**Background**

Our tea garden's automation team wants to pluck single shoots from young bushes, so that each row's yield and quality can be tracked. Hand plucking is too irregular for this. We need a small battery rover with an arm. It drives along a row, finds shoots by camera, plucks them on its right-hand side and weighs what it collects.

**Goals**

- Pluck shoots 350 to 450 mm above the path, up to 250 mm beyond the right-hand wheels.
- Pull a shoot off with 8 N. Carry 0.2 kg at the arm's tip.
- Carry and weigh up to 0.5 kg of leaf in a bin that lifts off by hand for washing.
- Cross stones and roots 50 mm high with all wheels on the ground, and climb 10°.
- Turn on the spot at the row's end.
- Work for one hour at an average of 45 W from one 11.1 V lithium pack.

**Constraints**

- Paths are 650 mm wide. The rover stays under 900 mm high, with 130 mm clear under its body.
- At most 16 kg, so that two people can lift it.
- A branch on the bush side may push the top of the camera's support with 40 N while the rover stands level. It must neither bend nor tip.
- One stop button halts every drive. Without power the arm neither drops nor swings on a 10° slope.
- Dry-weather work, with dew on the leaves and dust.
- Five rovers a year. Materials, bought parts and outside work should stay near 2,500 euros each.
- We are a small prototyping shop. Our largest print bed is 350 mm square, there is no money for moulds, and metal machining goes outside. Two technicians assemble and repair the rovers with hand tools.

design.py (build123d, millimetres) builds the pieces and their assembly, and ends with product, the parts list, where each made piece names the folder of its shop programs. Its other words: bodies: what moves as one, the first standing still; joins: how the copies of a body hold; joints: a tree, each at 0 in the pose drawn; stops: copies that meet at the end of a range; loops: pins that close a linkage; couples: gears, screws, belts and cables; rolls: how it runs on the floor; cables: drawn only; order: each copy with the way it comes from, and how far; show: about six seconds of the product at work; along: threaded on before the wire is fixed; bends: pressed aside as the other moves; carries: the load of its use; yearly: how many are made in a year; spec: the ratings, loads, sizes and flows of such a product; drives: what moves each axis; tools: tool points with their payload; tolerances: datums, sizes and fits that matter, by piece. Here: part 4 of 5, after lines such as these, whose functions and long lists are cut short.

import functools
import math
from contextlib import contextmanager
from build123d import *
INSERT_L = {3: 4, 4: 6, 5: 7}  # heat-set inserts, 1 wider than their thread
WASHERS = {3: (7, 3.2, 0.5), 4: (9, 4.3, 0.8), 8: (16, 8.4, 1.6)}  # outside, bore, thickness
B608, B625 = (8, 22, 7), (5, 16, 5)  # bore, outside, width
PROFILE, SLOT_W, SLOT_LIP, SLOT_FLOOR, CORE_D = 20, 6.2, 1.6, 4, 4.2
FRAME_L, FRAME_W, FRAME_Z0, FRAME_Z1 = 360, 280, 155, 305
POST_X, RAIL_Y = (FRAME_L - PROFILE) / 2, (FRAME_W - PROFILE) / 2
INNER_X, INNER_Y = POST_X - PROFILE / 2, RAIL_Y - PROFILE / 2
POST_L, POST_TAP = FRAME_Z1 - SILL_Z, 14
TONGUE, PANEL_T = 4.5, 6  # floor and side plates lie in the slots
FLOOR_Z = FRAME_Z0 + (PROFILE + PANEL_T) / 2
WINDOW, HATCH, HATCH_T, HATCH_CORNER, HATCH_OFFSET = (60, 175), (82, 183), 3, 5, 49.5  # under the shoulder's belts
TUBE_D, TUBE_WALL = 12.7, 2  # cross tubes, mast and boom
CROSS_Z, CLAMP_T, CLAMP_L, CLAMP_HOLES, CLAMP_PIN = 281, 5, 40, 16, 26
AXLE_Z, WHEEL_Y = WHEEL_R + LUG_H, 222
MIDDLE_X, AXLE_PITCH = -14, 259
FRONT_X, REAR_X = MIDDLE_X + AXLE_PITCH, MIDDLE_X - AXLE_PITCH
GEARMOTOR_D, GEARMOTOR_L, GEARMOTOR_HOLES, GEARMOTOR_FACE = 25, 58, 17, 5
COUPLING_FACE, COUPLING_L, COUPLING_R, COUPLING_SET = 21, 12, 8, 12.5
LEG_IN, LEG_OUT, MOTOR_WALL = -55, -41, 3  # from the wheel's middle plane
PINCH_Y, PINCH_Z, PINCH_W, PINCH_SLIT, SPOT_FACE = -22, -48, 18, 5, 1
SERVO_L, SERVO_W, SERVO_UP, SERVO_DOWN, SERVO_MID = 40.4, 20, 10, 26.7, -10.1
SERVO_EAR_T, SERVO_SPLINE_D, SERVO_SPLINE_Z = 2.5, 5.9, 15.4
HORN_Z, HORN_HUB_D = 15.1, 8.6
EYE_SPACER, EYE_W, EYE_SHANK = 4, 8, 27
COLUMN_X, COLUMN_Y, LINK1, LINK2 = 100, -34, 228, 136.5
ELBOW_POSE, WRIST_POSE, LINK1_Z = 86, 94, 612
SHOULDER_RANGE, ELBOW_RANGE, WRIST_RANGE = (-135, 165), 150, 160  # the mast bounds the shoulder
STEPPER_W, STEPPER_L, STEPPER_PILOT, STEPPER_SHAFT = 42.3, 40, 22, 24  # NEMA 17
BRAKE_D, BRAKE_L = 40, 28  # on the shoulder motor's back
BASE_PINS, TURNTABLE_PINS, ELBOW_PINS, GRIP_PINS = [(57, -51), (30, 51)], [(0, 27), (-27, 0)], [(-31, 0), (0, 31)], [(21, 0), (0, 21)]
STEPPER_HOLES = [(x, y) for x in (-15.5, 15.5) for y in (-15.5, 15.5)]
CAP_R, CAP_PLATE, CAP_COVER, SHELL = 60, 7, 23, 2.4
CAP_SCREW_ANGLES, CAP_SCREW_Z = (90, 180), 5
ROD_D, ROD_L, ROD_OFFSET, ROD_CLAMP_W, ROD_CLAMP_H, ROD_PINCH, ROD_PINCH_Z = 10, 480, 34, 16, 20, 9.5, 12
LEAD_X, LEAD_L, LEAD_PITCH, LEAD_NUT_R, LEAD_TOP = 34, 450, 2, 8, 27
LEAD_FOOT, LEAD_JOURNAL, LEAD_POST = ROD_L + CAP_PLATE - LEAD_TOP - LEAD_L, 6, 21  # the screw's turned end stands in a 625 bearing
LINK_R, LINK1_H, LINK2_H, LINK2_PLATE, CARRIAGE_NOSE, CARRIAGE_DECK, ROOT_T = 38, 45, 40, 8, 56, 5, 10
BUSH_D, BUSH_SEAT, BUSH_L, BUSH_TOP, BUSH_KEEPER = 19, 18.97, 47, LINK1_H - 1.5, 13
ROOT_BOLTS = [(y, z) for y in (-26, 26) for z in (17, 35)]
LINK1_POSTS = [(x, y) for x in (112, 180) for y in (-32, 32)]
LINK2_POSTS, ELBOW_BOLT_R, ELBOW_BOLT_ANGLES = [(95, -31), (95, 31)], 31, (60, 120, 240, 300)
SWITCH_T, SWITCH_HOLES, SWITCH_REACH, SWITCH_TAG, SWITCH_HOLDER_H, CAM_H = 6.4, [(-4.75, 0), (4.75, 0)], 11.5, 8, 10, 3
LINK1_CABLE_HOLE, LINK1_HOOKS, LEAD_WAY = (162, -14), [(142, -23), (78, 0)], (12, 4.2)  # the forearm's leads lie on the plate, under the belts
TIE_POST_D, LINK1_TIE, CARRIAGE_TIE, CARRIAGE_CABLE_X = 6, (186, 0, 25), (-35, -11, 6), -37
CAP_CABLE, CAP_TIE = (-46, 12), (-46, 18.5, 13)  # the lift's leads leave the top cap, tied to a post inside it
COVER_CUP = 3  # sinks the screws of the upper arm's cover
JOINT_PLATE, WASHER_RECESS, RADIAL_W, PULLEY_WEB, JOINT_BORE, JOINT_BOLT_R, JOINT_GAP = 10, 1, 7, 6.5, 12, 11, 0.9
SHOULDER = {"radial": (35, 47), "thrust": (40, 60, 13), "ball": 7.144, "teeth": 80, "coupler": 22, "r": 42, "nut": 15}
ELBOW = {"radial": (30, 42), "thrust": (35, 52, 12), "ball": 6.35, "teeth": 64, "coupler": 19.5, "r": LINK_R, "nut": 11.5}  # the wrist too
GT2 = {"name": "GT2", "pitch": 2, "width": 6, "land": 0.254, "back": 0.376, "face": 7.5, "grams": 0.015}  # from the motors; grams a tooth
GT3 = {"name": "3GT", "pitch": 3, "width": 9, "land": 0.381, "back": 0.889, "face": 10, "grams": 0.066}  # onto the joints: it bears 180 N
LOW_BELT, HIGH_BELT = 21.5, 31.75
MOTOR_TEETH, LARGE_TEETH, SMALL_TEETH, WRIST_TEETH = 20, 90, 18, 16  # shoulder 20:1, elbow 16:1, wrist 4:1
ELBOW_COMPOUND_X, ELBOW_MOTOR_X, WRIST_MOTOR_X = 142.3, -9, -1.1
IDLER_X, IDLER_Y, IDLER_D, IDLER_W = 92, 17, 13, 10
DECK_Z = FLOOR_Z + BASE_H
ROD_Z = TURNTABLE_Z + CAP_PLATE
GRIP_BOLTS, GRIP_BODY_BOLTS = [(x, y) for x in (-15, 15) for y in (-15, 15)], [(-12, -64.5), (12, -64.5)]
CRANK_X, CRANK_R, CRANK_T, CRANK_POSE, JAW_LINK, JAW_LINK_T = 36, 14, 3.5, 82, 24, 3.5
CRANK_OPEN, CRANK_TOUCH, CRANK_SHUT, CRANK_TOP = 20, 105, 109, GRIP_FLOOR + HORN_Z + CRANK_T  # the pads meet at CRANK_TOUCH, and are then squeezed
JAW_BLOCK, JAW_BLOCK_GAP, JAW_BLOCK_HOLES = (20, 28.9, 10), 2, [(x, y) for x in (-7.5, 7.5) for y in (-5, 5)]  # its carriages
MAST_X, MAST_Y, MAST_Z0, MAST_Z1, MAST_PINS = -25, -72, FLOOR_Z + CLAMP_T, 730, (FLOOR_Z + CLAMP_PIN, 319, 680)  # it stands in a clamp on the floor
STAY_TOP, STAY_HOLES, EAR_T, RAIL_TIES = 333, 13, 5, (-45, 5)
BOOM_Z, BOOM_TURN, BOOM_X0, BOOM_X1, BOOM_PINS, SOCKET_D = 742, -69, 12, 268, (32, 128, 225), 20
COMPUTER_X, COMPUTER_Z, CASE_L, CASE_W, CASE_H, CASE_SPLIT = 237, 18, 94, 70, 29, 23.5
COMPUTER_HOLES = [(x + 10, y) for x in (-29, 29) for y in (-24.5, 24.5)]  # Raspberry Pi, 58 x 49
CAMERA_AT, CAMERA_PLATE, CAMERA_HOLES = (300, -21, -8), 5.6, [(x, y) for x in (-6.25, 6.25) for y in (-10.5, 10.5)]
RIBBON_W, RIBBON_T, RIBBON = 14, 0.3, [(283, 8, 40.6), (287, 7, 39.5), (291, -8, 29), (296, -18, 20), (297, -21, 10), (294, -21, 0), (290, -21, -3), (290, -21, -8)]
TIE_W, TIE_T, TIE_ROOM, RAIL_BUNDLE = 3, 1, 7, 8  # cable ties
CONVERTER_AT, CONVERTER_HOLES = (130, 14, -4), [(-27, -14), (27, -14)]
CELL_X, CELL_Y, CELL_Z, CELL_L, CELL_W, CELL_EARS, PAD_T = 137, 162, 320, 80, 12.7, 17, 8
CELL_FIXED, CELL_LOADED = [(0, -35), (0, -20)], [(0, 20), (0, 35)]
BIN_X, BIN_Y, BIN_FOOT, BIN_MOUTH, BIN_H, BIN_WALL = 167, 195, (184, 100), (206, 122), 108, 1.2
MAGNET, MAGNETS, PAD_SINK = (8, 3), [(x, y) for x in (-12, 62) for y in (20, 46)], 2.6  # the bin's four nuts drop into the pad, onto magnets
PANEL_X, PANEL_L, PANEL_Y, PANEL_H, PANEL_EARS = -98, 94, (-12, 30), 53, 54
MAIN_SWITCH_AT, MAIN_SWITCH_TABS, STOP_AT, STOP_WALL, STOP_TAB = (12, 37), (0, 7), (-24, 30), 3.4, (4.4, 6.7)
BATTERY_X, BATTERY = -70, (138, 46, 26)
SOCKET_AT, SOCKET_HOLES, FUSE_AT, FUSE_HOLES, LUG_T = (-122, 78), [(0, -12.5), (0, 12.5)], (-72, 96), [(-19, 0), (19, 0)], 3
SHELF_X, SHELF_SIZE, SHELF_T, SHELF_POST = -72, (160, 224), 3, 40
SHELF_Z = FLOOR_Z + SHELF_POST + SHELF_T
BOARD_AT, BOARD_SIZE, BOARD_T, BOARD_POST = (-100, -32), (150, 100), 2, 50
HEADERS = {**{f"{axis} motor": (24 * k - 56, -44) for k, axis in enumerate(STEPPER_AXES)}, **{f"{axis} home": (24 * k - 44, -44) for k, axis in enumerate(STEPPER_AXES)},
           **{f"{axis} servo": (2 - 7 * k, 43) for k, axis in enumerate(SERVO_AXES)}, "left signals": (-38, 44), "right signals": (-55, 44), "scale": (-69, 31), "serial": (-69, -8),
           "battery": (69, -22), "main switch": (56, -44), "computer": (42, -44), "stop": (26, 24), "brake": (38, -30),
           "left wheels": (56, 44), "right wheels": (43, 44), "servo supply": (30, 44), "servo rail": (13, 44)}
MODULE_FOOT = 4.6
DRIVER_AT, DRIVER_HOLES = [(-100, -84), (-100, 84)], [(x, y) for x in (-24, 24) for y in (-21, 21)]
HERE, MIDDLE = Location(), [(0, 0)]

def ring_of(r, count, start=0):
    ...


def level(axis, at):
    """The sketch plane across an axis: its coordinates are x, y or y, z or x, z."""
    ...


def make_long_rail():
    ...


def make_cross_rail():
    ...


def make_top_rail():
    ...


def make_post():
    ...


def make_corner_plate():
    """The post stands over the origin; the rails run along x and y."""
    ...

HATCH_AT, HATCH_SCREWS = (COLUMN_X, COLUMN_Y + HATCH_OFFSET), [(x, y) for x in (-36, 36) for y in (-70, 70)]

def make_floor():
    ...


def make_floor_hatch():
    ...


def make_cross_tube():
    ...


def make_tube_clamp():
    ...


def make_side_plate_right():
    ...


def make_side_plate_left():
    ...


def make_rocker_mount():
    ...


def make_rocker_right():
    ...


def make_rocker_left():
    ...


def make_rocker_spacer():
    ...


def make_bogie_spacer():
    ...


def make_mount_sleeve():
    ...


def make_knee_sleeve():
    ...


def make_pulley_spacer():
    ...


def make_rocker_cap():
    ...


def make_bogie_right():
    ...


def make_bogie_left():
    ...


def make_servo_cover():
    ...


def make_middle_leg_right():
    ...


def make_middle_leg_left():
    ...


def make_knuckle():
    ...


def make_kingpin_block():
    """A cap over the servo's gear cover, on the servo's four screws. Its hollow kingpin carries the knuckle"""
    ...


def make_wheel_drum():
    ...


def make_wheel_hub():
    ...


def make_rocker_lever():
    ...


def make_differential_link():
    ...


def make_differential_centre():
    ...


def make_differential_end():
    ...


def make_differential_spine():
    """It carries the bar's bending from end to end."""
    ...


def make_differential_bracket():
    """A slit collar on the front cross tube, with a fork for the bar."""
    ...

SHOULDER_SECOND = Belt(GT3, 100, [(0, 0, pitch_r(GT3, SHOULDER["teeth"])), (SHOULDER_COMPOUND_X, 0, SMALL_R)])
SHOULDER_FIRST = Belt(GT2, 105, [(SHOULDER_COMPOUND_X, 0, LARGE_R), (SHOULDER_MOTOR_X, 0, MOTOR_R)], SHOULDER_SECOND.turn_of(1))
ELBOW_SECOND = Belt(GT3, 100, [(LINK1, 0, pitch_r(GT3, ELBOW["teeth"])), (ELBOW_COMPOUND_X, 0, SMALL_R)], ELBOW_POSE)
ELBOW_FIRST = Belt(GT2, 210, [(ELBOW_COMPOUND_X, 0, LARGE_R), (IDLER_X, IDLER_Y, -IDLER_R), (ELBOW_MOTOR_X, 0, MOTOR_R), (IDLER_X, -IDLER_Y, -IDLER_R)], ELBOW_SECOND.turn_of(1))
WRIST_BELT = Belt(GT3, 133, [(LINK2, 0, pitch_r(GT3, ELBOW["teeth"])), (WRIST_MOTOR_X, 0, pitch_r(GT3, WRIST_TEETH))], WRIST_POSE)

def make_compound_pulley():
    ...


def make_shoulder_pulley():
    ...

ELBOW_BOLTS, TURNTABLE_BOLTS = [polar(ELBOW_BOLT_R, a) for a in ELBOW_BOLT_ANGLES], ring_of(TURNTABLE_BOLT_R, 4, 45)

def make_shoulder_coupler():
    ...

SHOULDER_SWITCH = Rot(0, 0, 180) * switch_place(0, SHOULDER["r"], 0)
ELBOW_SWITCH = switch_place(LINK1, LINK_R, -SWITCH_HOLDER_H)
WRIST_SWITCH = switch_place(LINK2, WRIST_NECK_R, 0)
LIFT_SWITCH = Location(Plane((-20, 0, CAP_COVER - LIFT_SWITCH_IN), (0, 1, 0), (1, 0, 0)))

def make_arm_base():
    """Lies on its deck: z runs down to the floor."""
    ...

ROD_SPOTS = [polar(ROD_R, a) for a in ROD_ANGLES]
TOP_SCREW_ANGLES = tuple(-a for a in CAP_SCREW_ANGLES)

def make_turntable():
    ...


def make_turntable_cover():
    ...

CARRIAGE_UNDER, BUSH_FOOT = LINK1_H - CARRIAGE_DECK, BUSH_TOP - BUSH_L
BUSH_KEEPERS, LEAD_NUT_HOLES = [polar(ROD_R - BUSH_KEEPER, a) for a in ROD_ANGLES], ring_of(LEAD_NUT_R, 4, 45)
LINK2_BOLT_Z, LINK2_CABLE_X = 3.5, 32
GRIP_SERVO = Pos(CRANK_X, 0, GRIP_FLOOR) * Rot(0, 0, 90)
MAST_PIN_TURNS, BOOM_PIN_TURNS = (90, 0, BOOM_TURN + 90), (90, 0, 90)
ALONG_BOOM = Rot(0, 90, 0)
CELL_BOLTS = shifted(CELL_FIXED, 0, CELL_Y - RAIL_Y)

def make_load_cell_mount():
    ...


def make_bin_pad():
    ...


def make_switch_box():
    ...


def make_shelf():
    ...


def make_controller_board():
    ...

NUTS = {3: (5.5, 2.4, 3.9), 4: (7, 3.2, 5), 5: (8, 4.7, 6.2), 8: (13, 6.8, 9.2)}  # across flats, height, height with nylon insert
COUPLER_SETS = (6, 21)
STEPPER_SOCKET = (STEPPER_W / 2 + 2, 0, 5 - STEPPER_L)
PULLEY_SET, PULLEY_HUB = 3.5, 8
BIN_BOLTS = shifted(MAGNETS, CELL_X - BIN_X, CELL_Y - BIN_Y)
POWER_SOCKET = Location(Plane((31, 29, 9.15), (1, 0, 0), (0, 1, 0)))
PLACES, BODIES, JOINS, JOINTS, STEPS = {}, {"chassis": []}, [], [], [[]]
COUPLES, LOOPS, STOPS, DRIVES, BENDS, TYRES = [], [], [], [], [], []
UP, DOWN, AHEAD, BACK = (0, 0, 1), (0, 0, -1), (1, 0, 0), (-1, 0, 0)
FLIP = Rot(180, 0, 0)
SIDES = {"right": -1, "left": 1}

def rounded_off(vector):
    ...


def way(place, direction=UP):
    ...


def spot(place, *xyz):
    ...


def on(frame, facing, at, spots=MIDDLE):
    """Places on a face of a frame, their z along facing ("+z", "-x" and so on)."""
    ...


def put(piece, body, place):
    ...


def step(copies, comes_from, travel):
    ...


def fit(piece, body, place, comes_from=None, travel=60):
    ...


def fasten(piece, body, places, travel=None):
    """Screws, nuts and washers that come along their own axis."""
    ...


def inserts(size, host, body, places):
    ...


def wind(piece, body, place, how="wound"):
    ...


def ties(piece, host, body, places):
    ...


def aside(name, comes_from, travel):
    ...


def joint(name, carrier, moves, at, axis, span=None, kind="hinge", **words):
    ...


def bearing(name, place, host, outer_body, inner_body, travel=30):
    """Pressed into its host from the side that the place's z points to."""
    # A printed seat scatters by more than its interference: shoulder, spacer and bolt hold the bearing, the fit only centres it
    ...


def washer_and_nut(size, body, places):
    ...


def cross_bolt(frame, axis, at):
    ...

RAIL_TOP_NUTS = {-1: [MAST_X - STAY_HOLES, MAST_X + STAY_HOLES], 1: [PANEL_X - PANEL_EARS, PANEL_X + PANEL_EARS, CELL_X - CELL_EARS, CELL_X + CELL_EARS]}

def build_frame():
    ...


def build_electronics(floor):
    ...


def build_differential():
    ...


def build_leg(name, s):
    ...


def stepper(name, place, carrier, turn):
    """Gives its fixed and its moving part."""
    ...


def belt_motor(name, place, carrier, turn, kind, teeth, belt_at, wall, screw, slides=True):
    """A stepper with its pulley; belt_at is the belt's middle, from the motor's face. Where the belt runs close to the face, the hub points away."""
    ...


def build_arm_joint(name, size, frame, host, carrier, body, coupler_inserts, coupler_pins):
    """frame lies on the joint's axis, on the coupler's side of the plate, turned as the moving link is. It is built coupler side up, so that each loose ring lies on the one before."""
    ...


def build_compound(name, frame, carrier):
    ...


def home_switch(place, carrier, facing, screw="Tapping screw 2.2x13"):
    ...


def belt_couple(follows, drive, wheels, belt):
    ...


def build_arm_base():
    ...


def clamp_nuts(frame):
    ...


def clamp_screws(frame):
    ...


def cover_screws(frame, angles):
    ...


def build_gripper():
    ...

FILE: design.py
def build_forearm():
    with aside("forearm", DOWN, 60):
        plate = fit("Forearm plate", "forearm", FOREARM)
        motor, wheel = belt_motor("wrist", FOREARM * Pos(WRIST_MOTOR_X, 0), "forearm", WRIST_BELT.turn_of(1), GT3, WRIST_TEETH, LOW_BELT, LINK2_PLATE, "Button screw M3x12")
        lever = home_switch(FOREARM * WRIST_SWITCH, "forearm", "-z")
        pulley, coupler = build_arm_joint("wrist", ELBOW, HAND, plate, "forearm", "hand", GRIP_BOLTS, GRIP_PINS)
        belt_couple("wrist rotor", "wrist", [wheel, pulley], wind("Wrist belt", "forearm", FOREARM * Pos(0, 0, LOW_BELT)))
        fit("Forearm cover", "forearm", FOREARM, travel=40)
        fasten("Tapping screw 2.9x13", "forearm", on(FOREARM, "-z", LINK2_BOLT_Z, LINK2_POSTS))
        build_gripper()
    fasten("Button screw M4x45", "forearm", on(FOREARM, "-z", LINK2_BOLT_Z, ELBOW_BOLTS))
    joint("wrist", "forearm", "hand", HAND, UP, (-WRIST_RANGE - WRIST_POSE, WRIST_RANGE - WRIST_POSE))
    DRIVES.append({"joint": "wrist", "by": motor, "rated": 0.8, "peak": 1.2, "speed": 120})
    BENDS.append([lever, coupler])


def build_upper_arm():
    arm, elbow = "upper arm", UPPER_ARM * Pos(LINK1, 0) * Rot(0, 0, ELBOW_POSE)
    carriage = fit("Carriage", arm, UPPER_ARM)
    bushes = fasten("Linear ball bush", arm, on(UPPER_ARM, "-z", BUSH_TOP, ROD_SPOTS), 55)
    JOINS.extend([bush, carriage, "press"] for bush in bushes)
    fasten("Washer M4", arm, on(UPPER_ARM, "-z", BUSH_FOOT, BUSH_KEEPERS))
    fasten("Tapping screw 2.9x9.5", arm, on(UPPER_ARM, "-z", BUSH_FOOT - WASHERS[4][2], BUSH_KEEPERS))
    inserts(5, carriage, arm, on(UPPER_ARM, "+x", CARRIAGE_NOSE, ROOT_BOLTS))
    motor, wheel = belt_motor("elbow", UPPER_ARM * Pos(ELBOW_MOTOR_X, 0, LINK1_H) * FLIP, arm, -ELBOW_FIRST.turn_of(2), GT2, MOTOR_TEETH, LINK1_H - HIGH_BELT, CARRIAGE_DECK - SPOT_FACE, "Button screw M3x8", slides=False)
    nut = UPPER_ARM * Pos(LEAD_X, 0, CARRIAGE_UNDER)
    lead = step([put("Lead screw", "lift rotor", COLUMN * Pos(LEAD_X, 0, ROD_Z + LEAD_FOOT)), put("Lead nut", arm, nut)], DOWN, 120)
    fasten("Lead nut screw, nylon patch", arm, on(nut, "+z", CARRIAGE_DECK, LEAD_NUT_HOLES), 13)
    plate = fit("Upper arm plate", arm, UPPER_ARM, AHEAD, 30)
    fasten("Cap screw M5x16", arm, on(UPPER_ARM, "+x", CARRIAGE_NOSE + ROOT_T, ROOT_BOLTS))
    fit("Switch holder", arm, UPPER_ARM * ELBOW_SWITCH * Pos(0, 0, SWITCH_T), DOWN, 20)
    lever = home_switch(UPPER_ARM * ELBOW_SWITCH, arm, "-z", "Tapping screw 2.2x22")
    pulley, coupler = build_arm_joint("elbow", ELBOW, elbow, plate, arm, "forearm", ELBOW_BOLTS, ELBOW_PINS)
    compound = build_compound("elbow", UPPER_ARM * Pos(ELBOW_COMPOUND_X, 0) * Rot(0, 0, ELBOW_SECOND.turn_of(1)), arm)
    idlers = {}
    for name, s in SIDES.items():
        place = UPPER_ARM * Pos(IDLER_X, s * IDLER_Y, HIGH_BELT - IDLER_W / 2)
        fit("Idler post", arm, UPPER_ARM * Pos(IDLER_X, s * IDLER_Y, JOINT_PLATE))
        idlers[f"{name} idler"] = step([put("Idler wheel", f"{name} idler", place), put("Idler sleeve", arm, place)], UP, 30)[0]
        fasten("Cap screw M4x50", arm, on(place, "+z", IDLER_W))
        washer_and_nut(4, arm, on(UPPER_ARM, "-z", 0, [(IDLER_X, s * IDLER_Y)]))
        joint(f"{name} idler", arm, f"{name} idler", place, UP)
    belt_couple("elbow compound", "elbow", [compound, pulley], wind("Elbow second belt", arm, UPPER_ARM * Pos(0, 0, LOW_BELT)))
    first = wind("Elbow first belt", arm, UPPER_ARM * Pos(0, 0, HIGH_BELT))
    belt_couple("elbow rotor", "elbow compound", [wheel, compound], first)
    COUPLES.extend({"follows": name, "drive": "elbow compound", "between": [idler, compound], "belt": first, "crossed": True} for name, idler in idlers.items())
    ties("Link tie", plate, arm, [UPPER_ARM * Pos(*LINK1_TIE) * Rot(0, 0, 90)])
    ties("Carriage tie", carriage, arm, [UPPER_ARM * Pos(*CARRIAGE_TIE) * Rot(0, 0, 180) * Rot(0, 180, 0)])
    fit("Upper arm cover", arm, UPPER_ARM, travel=40)
    fasten("Tapping screw 2.9x13", arm, on(UPPER_ARM, "+z", LINK1_H - COVER_CUP, LINK1_POSTS))
    joint("elbow", arm, "forearm", elbow, UP, (-ELBOW_RANGE - ELBOW_POSE, ELBOW_RANGE - ELBOW_POSE))
    DRIVES.append({"joint": "elbow", "by": motor, "rated": 3, "peak": 5, "speed": 45})
    BENDS.append([lever, coupler])
    build_forearm()
    return lead


def build_column():
    foot, top = COLUMN * Pos(0, 0, ROD_Z), COLUMN * Pos(0, 0, ROD_Z + ROD_L) * FLIP
    with aside("column", UP, 80):
        turntable = fit("Turntable", "column", foot)
        clamp_nuts(foot)
        rods = fasten("Guide rod", "column", on(foot, "+z", 0, ROD_SPOTS), 30)
        clamp_screws(foot)
        foot_bearing = bearing("Bearing 625", foot * Pos(LEAD_X, 0, LEAD_FOOT + LEAD_JOURNAL - B625[2]), turntable, "column", "lift rotor")
    fasten("Button screw M4x12", "column", on(foot, "+z", 0, TURNTABLE_BOLTS))
    fit("Turntable cover", "column", foot, UP, ROD_L + 10)
    cover_screws(foot, CAP_SCREW_ANGLES)
    with aside("arm", UP, ROD_L):
        lead = build_upper_arm()
    upper = fit("Top cover", "column", top, UP, 40)
    with aside("top plate", UP, 60):
        top_plate = fit("Top plate", "column", top)
        clamp_nuts(top)
        lever = home_switch(top * LIFT_SWITCH, "column", "+z")
        face = top * Pos(LEAD_X, 0, -CAP_PLATE)
        motor = stepper("lift", face, "column", 0)
        fasten("Button screw M3x10", "column", on(face, "+z", CAP_PLATE - SPOT_FACE, STEPPER_HOLES))
        coupling = face * Pos(0, 0, LEAD_TOP - 13)
        fit("Shaft coupling", "lift rotor", coupling, travel=30)
        fasten("Set screw, nylon patch", "lift rotor", on(coupling, "+x", 7, [(0, COUPLER_SETS[0])]), 10)
    fasten("Set screw, nylon patch", "lift rotor", on(coupling, "+x", 9, [(0, COUPLER_SETS[1])]), 10)
    clamp_screws(top)
    for pinch in STEPS[-1][-4:]:
        pinch["aside"] = {upper: [0, 0, -ROD_PINCH_Z - 4.5]}
    ties("Cap tie", top_plate, "column", [top * Pos(*CAP_TIE)])
    cover_screws(top, TOP_SCREW_ANGLES)
    JOINS.extend([rod, plate, "clamp"] for plate in (turntable, top_plate) for rod in rods)
    JOINS.append([foot_bearing[1], lead[0], "press"])
    joint("lift", "column", "upper arm", UPPER_ARM, UP, LIFT_RANGE, "slide", after={"elbow": -ELBOW_POSE})
    joint("lift rotor", "column", "lift rotor", face, UP)
    COUPLES.append({"follows": "lift rotor", "drive": "lift", "ratio": -360 / LEAD_PITCH, "between": lead, "unit": True})
    elbow_motor = next(drive["by"][0] for drive in DRIVES if drive["joint"] == "elbow")
    STOPS.append({"joint": "lift", "at": LIFT_RANGE[1], "between": [elbow_motor, upper]})
    DRIVES.append({"joint": "lift", "by": motor, "rated": 100, "peak": 200, "speed": 20})
    BENDS.append([lever, elbow_motor])


def build_mast():
    fit("Mast stay", "chassis", Pos(MAST_X, MAST_Y, FRAME_Z1), UP, 30)
    fasten("Button screw M4x10", "chassis", [Pos(x, -RAIL_Y, FRAME_Z1 + EAR_T) for x in RAIL_TOP_NUTS[-1]])
    ties("Rail tie", TOP_RAILS[-1], "chassis", [Location(Plane((x, -RAIL_Y, FRAME_Z1 - PROFILE / 2), DOWN, BACK)) for x in RAIL_TIES])
    with aside("mast", UP, 170):
        mast = fit("Mast", "chassis", Pos(MAST_X, MAST_Y, MAST_Z0) * Rot(0, -90, 0))
        fit("Mast elbow", "chassis", BOOM, UP, 75)
        cross_bolt(BOOM * Rot(0, 0, 180), "y", (0, MAST_PINS[-1] - BOOM_Z))
        boom = fit("Boom", "chassis", BOOM * Pos(BOOM_X0, 0), way(BOOM, AHEAD), 45)
        fit("Converter holder", "chassis", BOOM, way(BOOM, AHEAD), 190)
        fit("Computer tray", "chassis", BOOM, way(BOOM, AHEAD), 85)
        for x, turn in zip(BOOM_PINS, BOOM_PIN_TURNS):
            cross_bolt(BOOM * Rot(turn, 0, 0), "z", (x, 0))
        step([put(part, "chassis", CONVERTER) for part in ("Converter", "Converter heat sink")], way(CONVERTER), 30)
        fasten("Tapping screw 2.9x13", "chassis", on(CONVERTER, "+z", MODULE_FOOT, CONVERTER_HOLES))
        computer = step([put(f"Computer {part}", "chassis", COMPUTER) for part in ("base", "board", "lid")], UP, 30)
        fasten("Button screw M2.5x10", "chassis", on(COMPUTER, "-z", -6, COMPUTER_HOLES))
        camera = fit("Camera", "chassis", CAMERA, DOWN, 20)
        fasten("Tapping screw 2.2x6.5", "chassis", on(CAMERA, "-z", -1.2, CAMERA_HOLES))
        JOINS.append([wind("Camera ribbon", "chassis", BOOM, "threaded"), camera, "press"])  # a latch in the socket clamps it
        ties("Mast tie", mast, "chassis", [Pos(MAST_X, MAST_Y, z) * Rot(0, 0, 90) for z in MAST_TIES])
        ties("Mast tie", boom, "chassis", [BOOM * Pos(BOOM_TIE, 0) * ALONG_BOOM * Rot(0, 0, 200)])
        JOINS.append([fit("Power plug", "chassis", POWER_PLUG, travel=15), computer[1], "press"])  # the socket's springs hold it
    cross_bolt(MAST_FOOT, "x", (0, CLAMP_PIN))
    cross_bolt(Pos(MAST_X, MAST_Y) * Rot(0, 0, 180), "x", (0, MAST_PINS[1]))
    fit("USB plug", "hanging plug", PLUG, DOWN, 30)
    fit("USB plug", "hanging plug", SECOND_PLUG, DOWN, 30)
    joint("hanging plug", "chassis", "hanging plug", PLUG * Pos(0, 0, 80), UP, (-60, 60), "ball", slack=True)


def build_bin():
    mount, cell, floor = Pos(CELL_X, RAIL_Y, FRAME_Z1), Pos(CELL_X, CELL_Y, CELL_Z), Pos(BIN_X, BIN_Y, CELL_Z + CELL_W + PAD_T)
    host = fit("Load cell mount", "chassis", mount, travel=30)
    inserts(4, host, "chassis", on(mount, "+z", CELL_Z - FRAME_Z1, CELL_BOLTS))
    with aside("switch box", UP, 30):
        box = fit("Switch box", "chassis", PANEL)
        JOINS.append([fit("Main switch", "chassis", MAIN_SWITCH, travel=25), box, "snap"])
        fit("Stop button", "chassis", STOP, travel=15)
        for part, back in (("nut", 8), ("contacts", 4)):
            STEPS[-1].append({"put": [put(f"Stop button {part}", "chassis", STOP)], "path": [[0, -back, 0], [0, 0, -50]]})
    fasten("Button screw M4x10", "chassis", [Pos(x, RAIL_Y, FRAME_Z1 + EAR_T) for x in RAIL_TOP_NUTS[1]])
    fit("Load cell", "chassis", cell, travel=30)
    fasten("Button screw M4x20", "chassis", on(cell, "+z", CELL_W, CELL_FIXED))
    seat_pad = cell * Pos(0, 0, CELL_W)
    with aside("bin pad", UP, 30):
        plate = fit("Bin pad", "chassis", seat_pad)
        magnets = fasten("Magnet", "chassis", on(seat_pad, "+z", PAD_T - NUTS[4][1] - MAGNET[1], MAGNETS))
    fasten("Button screw M4x16", "chassis", on(seat_pad, "+z", PAD_T - PAD_SINK, CELL_LOADED))
    with aside("bin", UP, 30):  # it is lifted off by hand, to be emptied and washed
        fit("Bin", "chassis", floor)
        fasten("Bin washer", "chassis", on(floor, "+z", BIN_WALL, BIN_BOLTS))
        fasten("Bin screw", "chassis", on(floor, "+z", BIN_WALL + WASHERS[4][2], BIN_BOLTS))
        nuts = fasten("Nut M4", "chassis", on(floor, "-z", 0, BIN_BOLTS))
    JOINS.extend(join for magnet, nut in zip(magnets, nuts) for join in ([magnet, plate, "glue"], [nut, magnet, "magnet"]))


COLUMN = Pos(COLUMN_X, COLUMN_Y)
BASE = Location(Plane((COLUMN_X, COLUMN_Y, DECK_Z), (0, 1, 0), DOWN))
UPPER_ARM = COLUMN * Pos(0, 0, LINK1_Z)
FOREARM = UPPER_ARM * Pos(LINK1, 0, -ELBOW["coupler"] - LINK2_H) * Rot(0, 0, ELBOW_POSE)
HAND = FOREARM * Pos(LINK2, 0) * Rot(0, 0, WRIST_POSE)
BOOM = Pos(MAST_X, MAST_Y, BOOM_Z) * Rot(0, 0, BOOM_TURN)
COMPUTER, CAMERA, PLUG = BOOM * Pos(COMPUTER_X, 0, COMPUTER_Z), BOOM * Pos(*CAMERA_AT), BOOM * Pos(150, -12, -91) * Rot(0, 0, 90)
SECOND_PLUG, POWER_PLUG = BOOM * Pos(166, -7, -78), COMPUTER * POWER_SOCKET
CONVERTER = BOOM * Location(Plane(CONVERTER_AT, BACK, (0, 1, 0)))
BOARD, PANEL = Pos(*BOARD_AT, SHELF_Z + BOARD_POST) * Rot(0, 0, 90), Pos(PANEL_X, RAIL_Y, FRAME_Z1)
MAIN_SWITCH, STOP = on(PANEL, "-y", PANEL_Y[0], [MAIN_SWITCH_AT])[0], on(PANEL, "+y", PANEL_Y[1], [STOP_AT])[0]
MAST_FOOT, HATCH_PLACE = Pos(MAST_X, MAST_Y, FLOOR_Z) * Rot(0, 0, 90), Pos(*HATCH_AT, FLOOR_Z - PANEL_T - HATCH_T)
LIFT_RANGE = (FRAME_Z1 + 20 - LINK1_Z, ROD_Z + ROD_L - CAP_COVER - LINK1_Z - LINK1_H - STEPPER_L)  # the controller sets the lower end
MAST_TIES, BOOM_TIE = (380, 465, 652), 56
SOCKET_SIDES = {"lift": 180, "shoulder": -90, "elbow": 180, "wrist": 0}
MOUNTS, TOP_RAILS, MOTORS = {}, {}, {}

FLOOR = build_frame()
build_differential()
for side_name, side_sign in SIDES.items():
    build_leg(side_name, side_sign)
build_arm_base()
build_electronics(FLOOR)
build_bin()
build_column()
build_mast()


# Cables

def points(body, *places, frame=HERE):
    return [(body, spot(frame, *xyz)) for xyz in places]


def sided(body, side, *places):
    return [(body, [x, side * y, z]) for x, y, z in places]


def beside(route, x=0, y=0, z=0):
    return [(body, rounded_off(Vector(xyz) + Vector(x, y, z))) for body, xyz in route]


def header(name, pole=0):
    """Down into a plug on the controller."""
    x, y = HEADERS[name]
    return points("chassis", (x, y + pole, 24), (x, y + pole, 8), frame=BOARD)


def over_edge(name):
    """Out of a plug, and down behind the controller."""
    x, y = HEADERS[name]
    return header(name)[::-1] + points("chassis", (x, y + 7, 31), (x, y + 14, 18), (x, y + 14, -8), frame=BOARD)


def motor_plug(name, body, out=9):
    x, y, z = STEPPER_SOCKET
    return points(body, (x, y, z), (x + out, y, z), frame=MOTORS[name])


def cable(d, colour, cores, route):
    places = [Vector(xyz) for _, xyz in route]
    headings = [(after - before).normalized() for before, after in zip(places[:1] + places, places[1:] + places[-1:])]
    CABLES.append({"d": d, "finish": f"{colour} plastic", "cores": cores, "through": [[body, xyz, rounded_off(heading)] for (body, xyz), heading in zip(route, headings)]})


def wire_supply():
    socket, fuse = Pos(*SOCKET_AT, FLOOR_Z), Pos(*FUSE_AT, FLOOR_Z)
    switch = lambda tab: points("chassis", *[(MAIN_SWITCH_AT[0] + tab, y, z) for y, z in ((8, MAIN_SWITCH_AT[1]), (18, 30), (10, 14), (-12, 7), (-26, -6))], frame=PANEL)
    for colour, pole in (("red", 3.6), ("black", -3.6)):
        lead = points("chassis", (BATTERY_X - BATTERY[0] / 2, 12 - pole, 185), (-154, 24, 187 + pole), (-155, 56, 184 + pole))
        cable(3, colour, 1, lead + points("chassis", (-27, pole, 6), (-16, pole, 4), frame=socket))
    cable(3, "red", 1, points("chassis", (8, 3.6, 4), (22, 0, 5), frame=socket) + points("chassis", (-12, -21, 7), (-7, -10, 7), frame=fuse))
    rising = lambda x: points("chassis", (x, 116, 200), (x - 10, 117, 235), (x - 22, 84, 280), (x - 32, 52, 293))
    cable(3, "red", 1, points("chassis", (7, -10, 7), (16, -22, 8), (34, -8, 16), frame=fuse) + rising(-44) + header("battery", -3.6))
    cable(3, "black", 1, points("chassis", (8, -3.6, 4), (40, -11, 6), frame=socket) + points("chassis", (-45, 68, 180), (-32, 90, 187)) + rising(-39) + header("battery", 3.6))
    for tab, pole in zip(MAIN_SWITCH_TABS, (2, -2)):
        cable(2.5, "red", 1, switch(tab) + points("chassis", (-74 + tab, 74, 294), (-60 - pole, 40, 297)) + header("main switch", pole))
    for colour, pole in (("yellow", 1), ("green", -1)):
        tab = points("chassis", (STOP_TAB[0], -pole * STOP_TAB[1], -33), (STOP_TAB[0] + 8, -pole * STOP_TAB[1], -35), frame=STOP)
        cable(2, colour, 1, tab + beside(points("chassis", (-6, -4, 14), (-10, -12, 7), (-18, -28, -8), frame=PANEL) + points("chassis", (-124, 78, 294), (-124, 20, 298)), x=-2 * pole) + beside(header("stop"), y=6 * pole))
    cable(4, "red", 2, over_edge("servo supply") + points("chassis", (-150, -1, 226), (-130, 0, 221), (-117, 0, 221)))
    cable(4, "red", 2, over_edge("servo rail") + points("chassis", (-140, -30, 244), (-62, -30, 244), (-42, -12, 228), (-48, 0, 221), (-59, 0, 221)))
    cable(2.5, "green", 4, header("scale")[::-1] + points("chassis", (-131, -114, 280), (-120, -116, 255), (-70, -40, 250), (-30, 50, 235), (-25, 76, 224), (-25, 82, SHELF_Z + MODULE_FOOT)))
    cable(3, "white", 4, points("chassis", (CELL_X, CELL_Y - CELL_L / 2, CELL_Z + 6), (CELL_X - 6, 108, CELL_Z + 2), (100, 110, 300), (20, 112, 280), (-18, 100, 240), (-25, 94, SHELF_Z + MODULE_FOOT)))

def wire_leg(name, s):
    rocker, bogie, face = f"{name} rocker", f"{name} bogie", WHEEL_Y + LEG_IN - 3.5
    driver_x, driver_y = DRIVER_AT[1]
    outlet = lambda x: sided("chassis", s, (driver_x + x, driver_y + 24.5, 222), (driver_x + x, driver_y + 40, 221))
    motor = lambda body, x: sided(body, s, (x, face, AXLE_Z + 26), (x, face + 3, AXLE_Z + 15), (x, face + 3, AXLE_Z + 8))
    knuckle = lambda end, x: sided(f"{name} {end} knuckle", s, (x, face - 9, 152), (x, face - 2, 133), (x, face, 119)) + motor(f"{name} {end} knuckle", x)
    cable(4, "red", 2, over_edge(f"{name} wheels") + points("chassis", (-160, s * 85, 240), (-155, s * 113, 240)) + sided("chassis", s, (-128, 128, 238), (-104, 128, 228)) + outlet(0)[:1])
    cable(2.5, "blue", 5, header(f"{name} signals")[::-1] + points("chassis", (-156, -79 + s * 9, 280), (-156, s * 30 - 30, 250)) + sided("chassis", s, (-112, 58, 245), (driver_x, driver_y - 21, 224.6)))
    front = sided("chassis", s, (-70, 150, 205), (-10, 160, 192)) + sided(rocker, s, (70, 198, 208), (124, 205.5, 221), (177, 205.5, 187), (220, 204, 174))
    rear = sided("chassis", s, (-100, 154, 196), (-40, 170, 186)) + sided(rocker, s, (5, 200, 196), (-23, 222, 188), (-67, 222, 161), (-84, 219, 139)) + sided(bogie, s, (-104, 198, 132))
    beam = sided(bogie, s, (-125, 177, 143), (-180, 177.5, 163), (-235, 177, 174))
    cable(5.5, WRAP, 2, outlet(-13) + front + sided(rocker, s, (240, 192, 184), (249, 167, 178)) + knuckle("front", FRONT_X))
    cable(5.5, WRAP, 2, outlet(-13) + rear + beam + sided(bogie, s, (-256, 168, 184), (-272, 157, 174)) + knuckle("rear", REAR_X))
    cable(3.5, WRAP, 2, beside(outlet(13) + rear, z=-3) + sided(bogie, s, (-102, 172, 126), (-75, face, 122), (-35, face, 100), (-18, face + 1, 90)) + motor(bogie, MIDDLE_X)[1:])
    leaves = lambda end: header(f"{name} {end} servo")[::-1] + sided("chassis", s, (-135, 70, 284), (-120, 114, 262), (-108, 140, 228))
    cable(2.5, "orange", 3, leaves("front") + front + sided(rocker, s, (248, 202, 180), (264, 210, 190), (263, 220, 190), (FRONT_X + SERVO_MID + SERVO_L / 2, WHEEL_Y, 189)))
    cable(2.5, "black", 3, leaves("rear") + rear + beam[:2] + sided(bogie, s, (-245, 176, 186), (REAR_X, 195, 196), (REAR_X, 226, 199), (REAR_X, 237, 195), (REAR_X, WHEEL_Y + SERVO_MID + SERVO_L / 2, 189)))


def wire_arm():
    """The two hanging bundles are cut 80 longer than they are drawn, for the shoulder's turn"""
    arm, top = "upper arm", COLUMN * Pos(0, 0, ROD_Z + ROD_L) * FLIP
    cable(3.5, "red", 4, motor_plug("shoulder", "chassis", 22) + points("chassis", (0, 30, 275), (-44, -12, 292)) + header("shoulder motor"))
    brake = points("chassis", (BRAKE_D / 2, 0, -STEPPER_L - 12), (45, 0, -STEPPER_L - 12), frame=MOTORS["shoulder"])
    cable(2.5, "black", 2, brake + points("chassis", (0, 36, 283), (-48, 12, 298)) + header("brake"))
    cable(2, "black", 2, points("chassis", (-SWITCH_TAG, -7, 3.2), (-SWITCH_TAG - 4, -13, 2), frame=BASE * SHOULDER_SWITCH) + points("chassis", (50, 42, 240), (-10, 20, 278), (-46, -2, 292)) + header("shoulder home"))
    tied = lambda z: points("chassis", *[(x, RAIL_BUNDLE / 2 - INNER_Y + off, z) for x, off in ((RAIL_TIES[1] + 12, 4), (RAIL_TIES[1], 0), (sum(RAIL_TIES) / 2, 1), (RAIL_TIES[0], 0), (RAIL_TIES[0] - 12, 4))])
    from_cap = (points("column", (*CAP_CABLE, CAP_TIE[2] - 3), (*CAP_CABLE, CAP_COVER - 1), (-50, 18, 45), (-55, 32, 110), frame=top)
                + points("chassis", (54, -100, 500), (58, -104, 440), (56, -88, 377), (52, -90, 334), (36, -102, 300)) + tied(290) + points("chassis", (-68, -100, 294)))
    cable(3.5, "red", 4, motor_plug("lift", "column") + points("column", (-12, 0, -34), (-32, 0, -16), (-40, 0, -3), (-43, 6, 4), frame=top) + beside(from_cap, y=-1) + header("lift motor"))
    cable(2, "black", 2, points("column", (SWITCH_TAG, -7, 3.2), (14, -9, 0), frame=top * LIFT_SWITCH) + points("column", (-38, 9, 5), frame=top) + beside(from_cap, y=1.8) + header("lift home"))
    cable(7, WRAP, 6, from_cap[:-1])
    from_carriage = (points(arm, (-33, -4, 12), (-35, -4, CARRIAGE_TIE[2]), (-42, -8, -14), frame=UPPER_ARM)
                     + points("chassis", (46, -45, 511), (43, -45, 411), (48, -45, 366), (36, -52, 318), (30, -90, 303)) + tied(299) + points("chassis", (-70, -90, 302)))
    cable(RAIL_BUNDLE, WRAP, 15, from_carriage[1:-1])
    cable(3.5, "black", 4, motor_plug("elbow", arm, 6) + points(arm, (-42, 0, 68), (CARRIAGE_CABLE_X, 0, 50), (CARRIAGE_CABLE_X, 0, 38), (-36, -1, 16), frame=UPPER_ARM) + beside(from_carriage[1:], y=-2) + header("elbow motor"))
    switch = points(arm, (SWITCH_TAG, -7, 3.2), (16, -14, 5), frame=UPPER_ARM * ELBOW_SWITCH)
    lying = JOINT_PLATE + 2
    on_plate = lambda off: points(arm, *[(x, y + off, lying) for x, y in ((152, -23), LINK1_HOOKS[0], (130, -22), (104, -4), (90, 0), LINK1_HOOKS[1], (58, 0), (42, -9))], (20, -12, 14), (-12, -12 + off / 2, 15), (-26, -7, 17), frame=UPPER_ARM)
    cable(2, "black", 2, switch + points(arm, (*LINK1_CABLE_HOLE, 3), (LINK1_CABLE_HOLE[0] - 1, LINK1_CABLE_HOLE[1] - 1, lying), frame=UPPER_ARM) + on_plate(4.7) + beside(from_carriage, x=2.5) + header("elbow home"))
    tied_x = LINK1_TIE[0] + TIE_POST_D / 2 + 2
    through_elbow = (points("forearm", (LINK2_CABLE_X, 0, 4), (LINK2_CABLE_X - 2, 0, 22), (17, 0, 32), (3, 0, 37), (0, 0, 50), frame=FOREARM)
                     + points(arm, (LINK1, 0, 22), (LINK1 - 4, 0, 34), (LINK1 - 19, 0, 39), (tied_x + 4, 0, 35), (tied_x, 0, LINK1_TIE[2]), (tied_x - 2, -8, 14), (178, -19, lying), frame=UPPER_ARM))
    cable(3.5, "black", 4, motor_plug("wrist", "forearm", 6) + points("forearm", (LINK2_CABLE_X + 1, 0, -22), frame=FOREARM) + beside(through_elbow, y=-1.5) + on_plate(-4) + beside(from_carriage, y=-1.5) + header("wrist motor"))
    switch = points("forearm", (0, -7, 3.2), (0, -25, 0), (0, -52, -1), frame=FOREARM * WRIST_SWITCH)
    cable(2, "black", 2, switch + beside(through_elbow, x=1, y=1.5) + on_plate(2.5) + beside(from_carriage, x=2, y=1.5) + header("wrist home"))
    servo = points("hand", (SERVO_MID + SERVO_L / 2, 0, -23), (22, 0, -27), frame=HAND * GRIP_SERVO)
    loop = points("forearm", (101, 30, -108), (80, 30, -124), (56, 28, -110), (40, 24, -72), (34, 6, -20), frame=FOREARM)
    cable(3, "orange", 3, servo + loop + beside(through_elbow, y=2) + on_plate(-0.5) + beside(from_carriage, x=-1, y=2) + points("chassis", (-100, -62, 302), (-135, -47, 296)) + header("gripper servo"))
    cable(5.5, "black", 3, servo[1:] + loop)


def wire_mast():
    pole = lambda y: points("chassis", *[(MAST_X + TUBE_D / 2 + 3, MAST_Y + y, z) for z in MAST_TIES], (MAST_X + 18, MAST_Y + y, 690), (MAST_X + 20, MAST_Y + y - 6, 730))
    foot = lambda y: points("chassis", (MAST_X + 15, MAST_Y + y, 335))
    converter = lambda y: points("chassis", (-24, y, 22), (-24, y, MODULE_FOOT + 11), frame=CONVERTER)
    cable(4.5, "black", 2, header("computer")[::-1] + points("chassis", (-44, 4, 296), (-20, -22, 292), (-8, -58, 300)) + foot(2) + pole(2) + points("chassis", (34, 17, 7), (BOOM_TIE, 10, 3), (76, 17, 7), (110, 44, 14), frame=BOOM) + converter(10))
    cable(3.5, "black", 3, header("serial")[::-1] + points("chassis", (-80, -96, 286), (-35, -94, 282), (-9, -78, 298)) + foot(-2) + pole(-2)
          + points("chassis", (34, 15, 11), (BOOM_TIE, 8, 6), (100, 3, 16), (160, 0, 22), (COMPUTER_X - 45, 0, COMPUTER_Z + 15), frame=BOOM))
    cable(4.5, "black", 2, converter(2)[::-1] + points("chassis", (150, 70, -2), (162, 122, -6), (196, 148, 6), (240, 122, 20), (262, 90, 26), frame=BOOM) + points("chassis", (0, 0, 42), (0, 0, 32), frame=POWER_PLUG))
    cable(4.5, "black", 4, points("chassis", (COMPUTER_X - 45, -17.5, COMPUTER_Z + 20), (174, -19, 34), (160, -16, 10), (164, -12, -26), frame=BOOM) + points("hanging plug", (0, 0, 24), (0, 0, 12), frame=SECOND_PLUG))
    cable(4.5, "black", 4, points("chassis", (COMPUTER_X - 45, -17.5, COMPUTER_Z + 12), (165, -19, 24), (142, -18, 0), (146, -14, -40), frame=BOOM) + points("hanging plug", (0, 0, 24), (0, 0, 12), frame=PLUG))
    cable(RIBBON_T, "orange", 15, points("chassis", (COMPUTER_X + 10, 8, COMPUTER_Z + 7.5), (COMPUTER_X + 30, 8, COMPUTER_Z + 20), *RIBBON, frame=BOOM))


CABLES, WRAP = [], "#aeb6c0"
wire_supply()
for side_name, side_sign in SIDES.items():
    wire_leg(side_name, side_sign)
wire_arm()
wire_mast()

# What each piece is

BLACK, WHITE = "black plastic", "white plastic"
PRINTED = ["Tube clamp", "Side plate right", "Side plate left", "Rocker mount", "Rocker right", "Rocker left", "Rocker cap", "Rocker lever", "Bogie right", "Bogie left",
           "Middle leg right", "Middle leg left", "Servo cover", "Knuckle", "Wheel drum", "Wheel hub", "Differential link", "Differential bracket",
           "Arm base", "Shoulder pulley", "Joint pulley", "Compound pulley", "Shoulder coupler", "Elbow coupler", "Wrist coupler", "Turntable", "Turntable cover",
           "Top plate", "Top cover", "Carriage", "Upper arm plate", "Upper arm cover", "Idler post", "Switch holder", "Forearm plate", "Forearm cover",
           "Gripper bracket", "Gripper body", "Jaw slider left", "Jaw slider right", "Jaw link", "Finger", "Mast stay", "Mast elbow", "Converter holder",
           "Computer tray", "Load cell mount", "Switch box"]
SCREW_KINDS = {"Cap screw": "ISO4762", "Button screw": "ISO7380", "Tapping screw": "TAPPING", "Hexagon bolt": "ISO4017",
               "Nut": "ISO4032", "Lock nut": "ISO10511", "Washer": "ISO7089"}


def made(names, material, finish):
    return {name: {"folder": name.lower().replace(" ", "_"), "material": material, "finish": finish} for name in names}


def bought(name, material, finish, grams, threads=None, **words):
    return {"bought": name, "material": material, "finish": finish, "grams": grams, **({"threads": threads} if threads else {}), **words}


def tapped(d, lo, hi, spots=MIDDLE, axis="z", male=False, pitch=None):
    ends = [[spot(level(axis, at).location, *p, 0) for at in (lo, hi)] for p in spots]
    return [{"male": male, "d": d, "pitch": pitch or {2.5: 0.45, 3: 0.5, 4: 0.7, 5: 0.8}[d], "from": a, "to": b} for a, b in ends]


STEPPER = "NEMA stepper motor 17, 42 x 40, D shaft 5, 0.42 N m, JST PH socket"
BRAKED_STEPPER = STEPPER + ", with power-off brake 12 V 4 W, 0.3 N m"
JAW_GUIDE = "profile rail and two carriages, miniature 9, standard, stainless, 105 long, 1.86 kN"
GEARMOTOR = "gear motor 25 mm, 12 V, 35 rpm, 0.45 N m, stall 1.8 N m, with suppression capacitor"
STEERING_SERVO = "hobby servo standard 60 g, digital, steel gears and spline, two ball bearings, potentiometer, 6 V, 2.45 N m"
GRIPPER_SERVO = "hobby servo standard 55 g, metal gears, potentiometer, 6 V, 1 N m"
LEAD_SET, ROD_END = "lead screw Tr8 x 2, 450 long, one end turned to 5, with flanged brass nut, flange tapped M3", "female rod end M5, right-hand, bore 5, 5.3 kN"
IDLER, MICROSWITCH = "smooth belt idler 13 x 10 on ball bearings, bore 4", "limit microswitch with hinge lever, 19.8 x 6.4, tabs 2.8, trips at 9.1, 5 A"
PI, DRIVER, BUCK = "Raspberry Pi 4 computer in its case, 5 V 5 W", "dual H-bridge motor driver module with PWM and direction inputs, 12 V, 2 x 7 A", "step-down converter module 12 V to 5 V 5 A"
STOP_BUTTON = "latching mushroom emergency stop switch LA16, head 30, twist release, 1 NC, 5 A"
STEEL, ALUMINIUM = ("bearing steel", "ground steel"), ("aluminium 6061", "aluminium")

PIECES = {
    **made(PRINTED, "PETG", BLACK),
    **made(["Differential centre", "Differential end", "Bin pad"], "PETG", WHITE),
    **made(["Long rail", "Cross rail", "Top rail", "Post"], "aluminium 6063-T6", "aluminium"),
    **made(["Cross tube", "Mast", "Boom"], "aluminium 6061-T6", "aluminium"),
    **made(["Kingpin block"], "aluminium 6061-T6", "black anodised"),
    **made(["Differential spine"], "steel C45", "zinc steel"),
    **made(["Rocker spacer", "Bogie spacer", "Pulley spacer", "Mount sleeve", "Knee sleeve"], "stainless steel 303", "stainless steel"),
    **made(["Corner plate"], "aluminium 5052-H32", "aluminium"),
    **made(["Finger pad"], "rubber EPDM", "black rubber"),
    **made(["Floor", "Floor hatch", "Shelf"], "ABS", BLACK),
    **made(["Controller board"], "FR4", "green plastic"),
    **{name: {"bought": f"{SCREW_KINDS[kind]} {size}", "finish": "blackened steel" if size == "M8x120" else "zinc steel"}
       for name in PLACES for kind, _, size in [name.rpartition(" ")] if kind in SCREW_KINDS},
    **{f"Insert M{d}": {"bought": f"INSERT M{d}x{length}"} for d, length in INSERT_L.items()},
    **{f"Bearing {number} {ring} ring": {"bought": f"BEARING {number}"} for number in (608, 625) for ring in ("inner", "outer")},
    **{f"{kind} bearing {ring} ring": bought(f"thin section bearing {size['radial'][0]} x {size['radial'][1]} x {RADIAL_W}, radial, sealed", *STEEL, grams)
       for kind, size in (("Shoulder", SHOULDER), ("Joint", ELBOW)) for ring, grams in (("inner", 9), ("outer", 17))},
    **{f"Kingpin bearing {ring} ring": bought("flanged ball bearing F6802-2RS, 15 x 24 x 5, flange 26, sealed, 1.25 kN static", *STEEL, grams) for ring, grams in (("inner", 2.5), ("outer", 5.5))},
    **{f"{kind} thrust {part}": bought("thrust ball bearing {}, {} x {} x {}".format(number, *size["thrust"]), *STEEL, grams)
       for kind, size, number, masses in (("Shoulder", SHOULDER, 51108, (44.4, 30, 45.6)), ("Joint", ELBOW, 51107, (31.1, 21, 31.9)))
       for part, grams in zip(("housing washer", "balls", "shaft washer"), masses)},
    **{name: bought("timing belt {name}, {pitch} mm pitch, {width} wide, endless, {0} long".format(path.teeth * path.kind["pitch"], **path.kind), "rubber", "black rubber", path.teeth * path.kind["grams"], flexible=True)
       for name, path in (("Shoulder first belt", SHOULDER_FIRST), ("Shoulder second belt", SHOULDER_SECOND), ("Elbow first belt", ELBOW_FIRST), ("Elbow second belt", ELBOW_SECOND), ("Wrist belt", WRIST_BELT))},
    **{f"Motor pulley {teeth}T": bought(f"timing pulley {kind['name']}, {teeth} teeth, {kind['width']} mm belt, bore 5", *ALUMINIUM, grams, tapped(3, 2.5, 8, [(0, PULLEY_SET)], "x"))
       for kind, teeth, grams in ((GT2, MOTOR_TEETH, 7), (GT3, WRIST_TEETH, 9))},
    **{f"{name} screw, nylon patch": {"bought": size, "finish": "zinc steel"}  # liquid thread lock would crack the prints
       for name, size in (("Set", "ISO4026 M3x5"), ("Horn", "ISO7380 M3x16"), ("Drive", "ISO7380 M3x8"), ("Lead nut", "ISO4762 M3x8"))},
    **{f"Bin {name}": {"bought": size, "material": "stainless steel 304", "finish": "stainless steel"} for name, size in (("screw", "ISO7380 M4x5"), ("washer", "ISO7089 M4"))},
    "Spring pin": bought("slotted spring pin ISO 13337 4 x 24, light duty, 8 kN", "spring steel", "oiled spring steel", 0.97, flexible=True),
    "Flange pin": bought("slotted spring pin ISO 13337 4 x 10, light duty, 8 kN", "spring steel", "oiled spring steel", 0.4, flexible=True),
    "Floor spacer": bought("spacer sleeve 4.3 x 8 x 7, aluminium", *ALUMINIUM, 0.7),
    "Magnet": bought("neodymium disc magnet 8 x 3, N42, nickel-plated", "neodymium", "chrome", 1.1),
    "Slot nut": bought("T-slot nut for profile 20, slot 6, M4, slide-in, steel", "mild steel", "zinc steel", 2, tapped(4, -0.3, -4.7)),
    "Corner bracket": bought("corner bracket for profile 20, 20 x 20 x 17, die-cast", "die-cast aluminium", "aluminium", 5),
    "Shelf standoff": bought("hexagon standoff M4 x 40, female", "brass", "brass", 12, tapped(4, 0, 12) + tapped(4, SHELF_POST, SHELF_POST - 12)),
    "Board standoff": bought("hexagon standoff M3 x 50, female", "brass", "brass", 9, tapped(3, 0, 12) + tapped(3, BOARD_POST, BOARD_POST - 12)),
    "Spacer sleeve": bought("spacer sleeve 5.2 x 8 x 4, steel", "mild steel", "zinc steel", 1),
    "Link stud": {"bought": "ROD M5x50", "finish": "copper"},
    "Rod end body": bought(ROD_END, "zinc steel", "zinc steel", 12.2, tapped(5, -EYE_SHANK, 11 - EYE_SHANK)),
    "Rod end ball": bought(ROD_END, "bearing steel", "chrome", 3.8),
    "Shoulder screw, nylon patch": bought("shoulder screw 4 x 4, M3, 12.9", "alloy steel", "blackened steel", 1.4, tapped(3, -4, -8, male=True)),
    "Gearmotor case": bought(GEARMOTOR, "zinc steel", "zinc steel", 92, tapped(3, 0, -6, ring_of(GEARMOTOR_HOLES / 2, 2))),
    "Gearmotor shaft": bought(GEARMOTOR, "steel C45", "ground steel", 2),
    "Flange coupling": bought("flange coupling 22, bore 4, with M3 set screw hole", "mild steel", "zinc steel", 10, tapped(3, 2, 5, [(0, COUPLING_SET)], "x")),
    "Steering servo case": bought(STEERING_SERVO, "pa6, glass-filled", BLACK, 59),
    "Steering servo screws": bought(STEERING_SERVO, "zinc steel", "zinc steel", 0.4),
    "Steering servo output": bought(STEERING_SERVO, "alloy steel", "ground steel", 1.2, tapped(3, SERVO_SPLINE_Z, SERVO_SPLINE_Z - 6)),
    "Gripper servo case": bought(GRIPPER_SERVO, "pa6, glass-filled", BLACK, 54),
    "Gripper servo output": bought(GRIPPER_SERVO, "brass", "brass", 1.2, tapped(3, SERVO_SPLINE_Z, SERVO_SPLINE_Z - 6)),
    "Spline coupler": bought("servo spline extension, 25-tooth socket and spline, adds 10", "alloy steel", "blackened steel", 3.6),
    "Steering horn": bought("servo double-arm horn, 25-tooth spline, arms cut to 34", "aluminium 6061", "black anodised", 2),
    "Kingpin spacer": bought("spacer sleeve 15.2 x 18 x 2, aluminium", *ALUMINIUM, 0.4),
    "Kingpin circlip": bought("shaft circlip DIN 471 15 x 1, groove 14.3 x 1.1", "stainless spring steel 301", "stainless steel", 0.7, flexible=True),
    "Crank horn": bought("servo double-arm horn 36, 25-tooth spline", *ALUMINIUM, 3, tapped(3, HORN_Z + CRANK_T, HORN_Z, ring_of(CRANK_R, 2))),
    **{f"{kind} {part}": bought(name, *words) for kind, name in (("Stepper", STEPPER), ("Braked stepper", BRAKED_STEPPER))
       for part, words in (("caps", ("die-cast aluminium", "aluminium", 53.2, tapped(3, 0, -4.5, STEPPER_HOLES))), ("stator", ("laminated steel", "black paint", 222.6)),
                           ("shaft", ("stainless steel 303", "ground steel", 4.1)))},
    "Braked stepper brake": bought(BRAKED_STEPPER, "mild steel", "black paint", 170),
    "Idler wheel": bought(IDLER, *ALUMINIUM, 3),
    "Idler sleeve": bought(IDLER, *STEEL, 2),
    "Guide rod": bought("hardened and ground shaft 10 h6 x 480", "hardened shaft steel", "ground steel", 296),
    "Jaw rail": bought(JAW_GUIDE, "stainless bearing steel", "ground steel", 40),
    "Jaw carriage": bought(JAW_GUIDE, "stainless bearing steel", "ground steel", 16, tapped(3, JAW_BLOCK[2], JAW_BLOCK[2] - 3, JAW_BLOCK_HOLES)),
    "Linear ball bush": bought("linear ball bush 10 x 19 x 47, medium, 508 N", *STEEL, 50),
    "Lead screw": bought(LEAD_SET, "stainless steel 304", "stainless steel", 144),
    "Lead nut": bought(LEAD_SET, "brass", "brass", 14, tapped(3, 0, -3.5, LEAD_NUT_HOLES)),
    "Shaft coupling": bought("flexible shaft coupling 19 x 25, bores 5 and 8", *ALUMINIUM, 14, tapped(3, 2.5, 9.5, [(0, COUPLER_SETS[0])], "x") + tapped(3, 4, 9.5, [(0, COUPLER_SETS[1])], "x")),
    "Home switch": bought(MICROSWITCH, "pbt", BLACK, 1.6),
    "Home switch lever": bought(MICROSWITCH, "stainless steel 301", "stainless steel", 0.15, flexible=True),
    "Main switch": bought("rectangular rocker switch 21 x 15, cut-out 19.2 x 13, 1-pole, 10 A", "pa66", BLACK, 4),
    "Stop button": bought(STOP_BUTTON, "pa6", "red plastic", 11, tapped(16, -0.5, -9.5, male=True, pitch=1)),
    "Stop button nut": bought(STOP_BUTTON, "pa6", "grey plastic", 1.5, tapped(16, -STOP_WALL, -STOP_WALL - 4, pitch=1)),
    "Stop button contacts": bought(STOP_BUTTON, "pa6", "grey plastic", 5),
    "Load cell": bought("bar load cell 5 kg, 80 x 12.7 x 12.7", *ALUMINIUM, 30, tapped(4, CELL_W, 0, CELL_LOADED)),
    "Load cell amplifier": bought("load cell amplifier module HX711, 3.3 V", "FR4", "green plastic", 4),
    "Bin": bought("food container 2.2 l, polypropylene, drilled for four screws", "PP", "frosted clear plastic", 90),
    "Computer base": bought(PI, "ABS", "#c51a4a plastic", 22, tapped(2.5, 0, 5.5, COMPUTER_HOLES)),
    "Computer board": bought(PI, "FR4", "green plastic", 46),
    "Computer lid": bought(PI, "ABS", WHITE, 18),
    "Camera": bought("camera module 8 MP, 25 x 24, 3.3 V", "FR4", "#16301e plastic", 3),
    "Camera ribbon": bought("flat flexible camera cable, 15 ways, 150 long", "polyimide", "#d9821e plastic", 1, flexible=True),
    "Mast tie": bought("nylon cable tie, 3 wide, natural", "pa66", WHITE, 0.3, flexible=True),
    **{name: bought("nylon cable tie, 3 wide, black", "pa66", BLACK, 0.4, flexible=True) for name in ("Knuckle tie", "Front arm tie", "Rear arm tie", "Rail tie", "Link tie", "Carriage tie", "Cap tie")},
    "Converter": bought(BUCK, "FR4", "#1f5fbf plastic", 20),
    "Converter heat sink": bought(BUCK, "aluminium 6063", "black paint", 20),
    "Wheel driver": bought(DRIVER, "FR4", "#1f3f7f plastic", 26),
    "Wheel driver terminals": bought(DRIVER, "pa6", "#3fa85f plastic", 8),
    "Servo supply": bought("step-down converter module 12 V to 6 V 12 A", "FR4", "black paint", 75),
    "USB plug": bought("USB-A plug on the computer's service cable", "PVC", BLACK, 8),
    "Power plug": bought("USB-C plug on the computer's supply cable", "PVC", BLACK, 4),
    "Battery": bought("lithium polymer battery 3S, 11.1 V, 5.2 Ah, with protection board and thermistor", "lithium polymer", "#24407a plastic", 360),
    "Battery connector": bought("XT60 socket with screw lugs, and the battery's plug, 30 A", "pa66", "yellow plastic", 10),
    "Fuse holder": bought("blade fuse holder with cap and screw lugs, and its 25 A fuse", "pa66", BLACK, 12),
    "Battery strap": bought("hook-and-loop strap 16 x 250", "fabric", "black fabric", 4, flexible=True),
}
PIECES["Post"]["threads"] = tapped(5, -POST_L / 2, POST_TAP - POST_L / 2, axis="x")

SHOW = [
    {"move": {"roll": 200, "right front steering": 15, "left front steering": 18, "right rear steering": -15, "left rear steering": -18}, "seconds": 1},
    {"move": {"shoulder": -55, "elbow": -120, "wrist": -120, "gripper": CRANK_OPEN - CRANK_POSE, **{f"{side} {end} steering": 0 for side in SIDES for end in ("front", "rear")}}, "seconds": 1.5},
    {"move": {"lift": -200}, "seconds": 1},
    {"move": {"gripper": CRANK_TOUCH - CRANK_POSE - 3}, "seconds": 0.4},
    {"move": {"lift": 0}, "seconds": 0.8},
    {"move": {"shoulder": 28, "elbow": -16, "wrist": -22}, "seconds": 1.5},
    {"move": {"gripper": CRANK_OPEN - CRANK_POSE}, "seconds": 0.4},
]


def copies(piece, shape):
    return [place * shape for place in PLACES[piece]]


if __name__ == "__main__":
    assembly = Compound(children=[
        *copies("Long rail", make_long_rail()),  # Long rail
        *copies("Cross rail", make_cross_rail()),  # Cross rail
        *copies("Floor", make_floor()),  # Floor
        *copies("Corner plate", make_corner_plate()),  # Corner plate
        *copies("Post", make_post()),  # Post
        *copies("Top rail", make_top_rail()),  # Top rail
        *copies("Side plate right", make_side_plate_right()),  # Side plate right
        *copies("Rocker mount", make_rocker_mount()),  # Rocker mount
        *copies("Mount sleeve", make_mount_sleeve()),  # Mount sleeve
        *copies("Side plate left", make_side_plate_left()),  # Side plate left
        *copies("Cross tube", make_cross_tube()),  # Cross tube
        *copies("Differential bracket", make_differential_bracket()),  # Differential bracket
        *copies("Tube clamp", make_tube_clamp()),  # Tube clamp
        *copies("Differential centre", make_differential_centre()),  # Differential centre
        *copies("Differential spine", make_differential_spine()),  # Differential spine
        *copies("Differential end", make_differential_end()),  # Differential end
        *copies("Rocker right", make_rocker_right()),  # Rocker right
        *copies("Rocker spacer", make_rocker_spacer()),  # Rocker spacer
        *copies("Knee sleeve", make_knee_sleeve()),  # Knee sleeve
        *copies("Rocker cap", make_rocker_cap()),  # Rocker cap
        *copies("Rocker lever", make_rocker_lever()),  # Rocker lever
        *copies("Kingpin block", make_kingpin_block()),  # Kingpin block
        *copies("Knuckle", make_knuckle()),  # Knuckle
        *copies("Wheel hub", make_wheel_hub()),  # Wheel hub
        *copies("Wheel drum", make_wheel_drum()),  # Wheel drum
        *copies("Bogie right", make_bogie_right()),  # Bogie right
        *copies("Bogie spacer", make_bogie_spacer()),  # Bogie spacer
        *copies("Middle leg right", make_middle_leg_right()),  # Middle leg right
        *copies("Servo cover", make_servo_cover()),  # Servo cover
        *copies("Differential link", make_differential_link()),  # Differential link
        *copies("Rocker left", make_rocker_left()),  # Rocker left
        *copies("Bogie left", make_bogie_left()),  # Bogie left
        *copies("Middle leg left", make_middle_leg_left()),  # Middle leg left
        *copies("Arm base", make_arm_base()),  # Arm base
        *copies("Shoulder pulley", make_shoulder_pulley()),  # Shoulder pulley
        *copies("Shoulder coupler", make_shoulder_coupler()),  # Shoulder coupler
        *copies("Compound pulley", make_compound_pulley()),  # Compound pulley
        *copies("Pulley spacer", make_pulley_spacer()),  # Pulley spacer
        *copies("Floor hatch", make_floor_hatch()),  # Floor hatch
        *copies("Shelf", make_shelf()),  # Shelf
        *copies("Controller board", make_controller_board()),  # Controller board
        *copies("Load cell mount", make_load_cell_mount()),  # Load cell mount
        *copies("Switch box", make_switch_box()),  # Switch box
        *copies("Bin pad", make_bin_pad()),  # Bin pad
        *copies("Turntable", make_turntable()),  # Turntable
        *copies("Turntable cover", make_turntable_cover()),  # Turntable cover
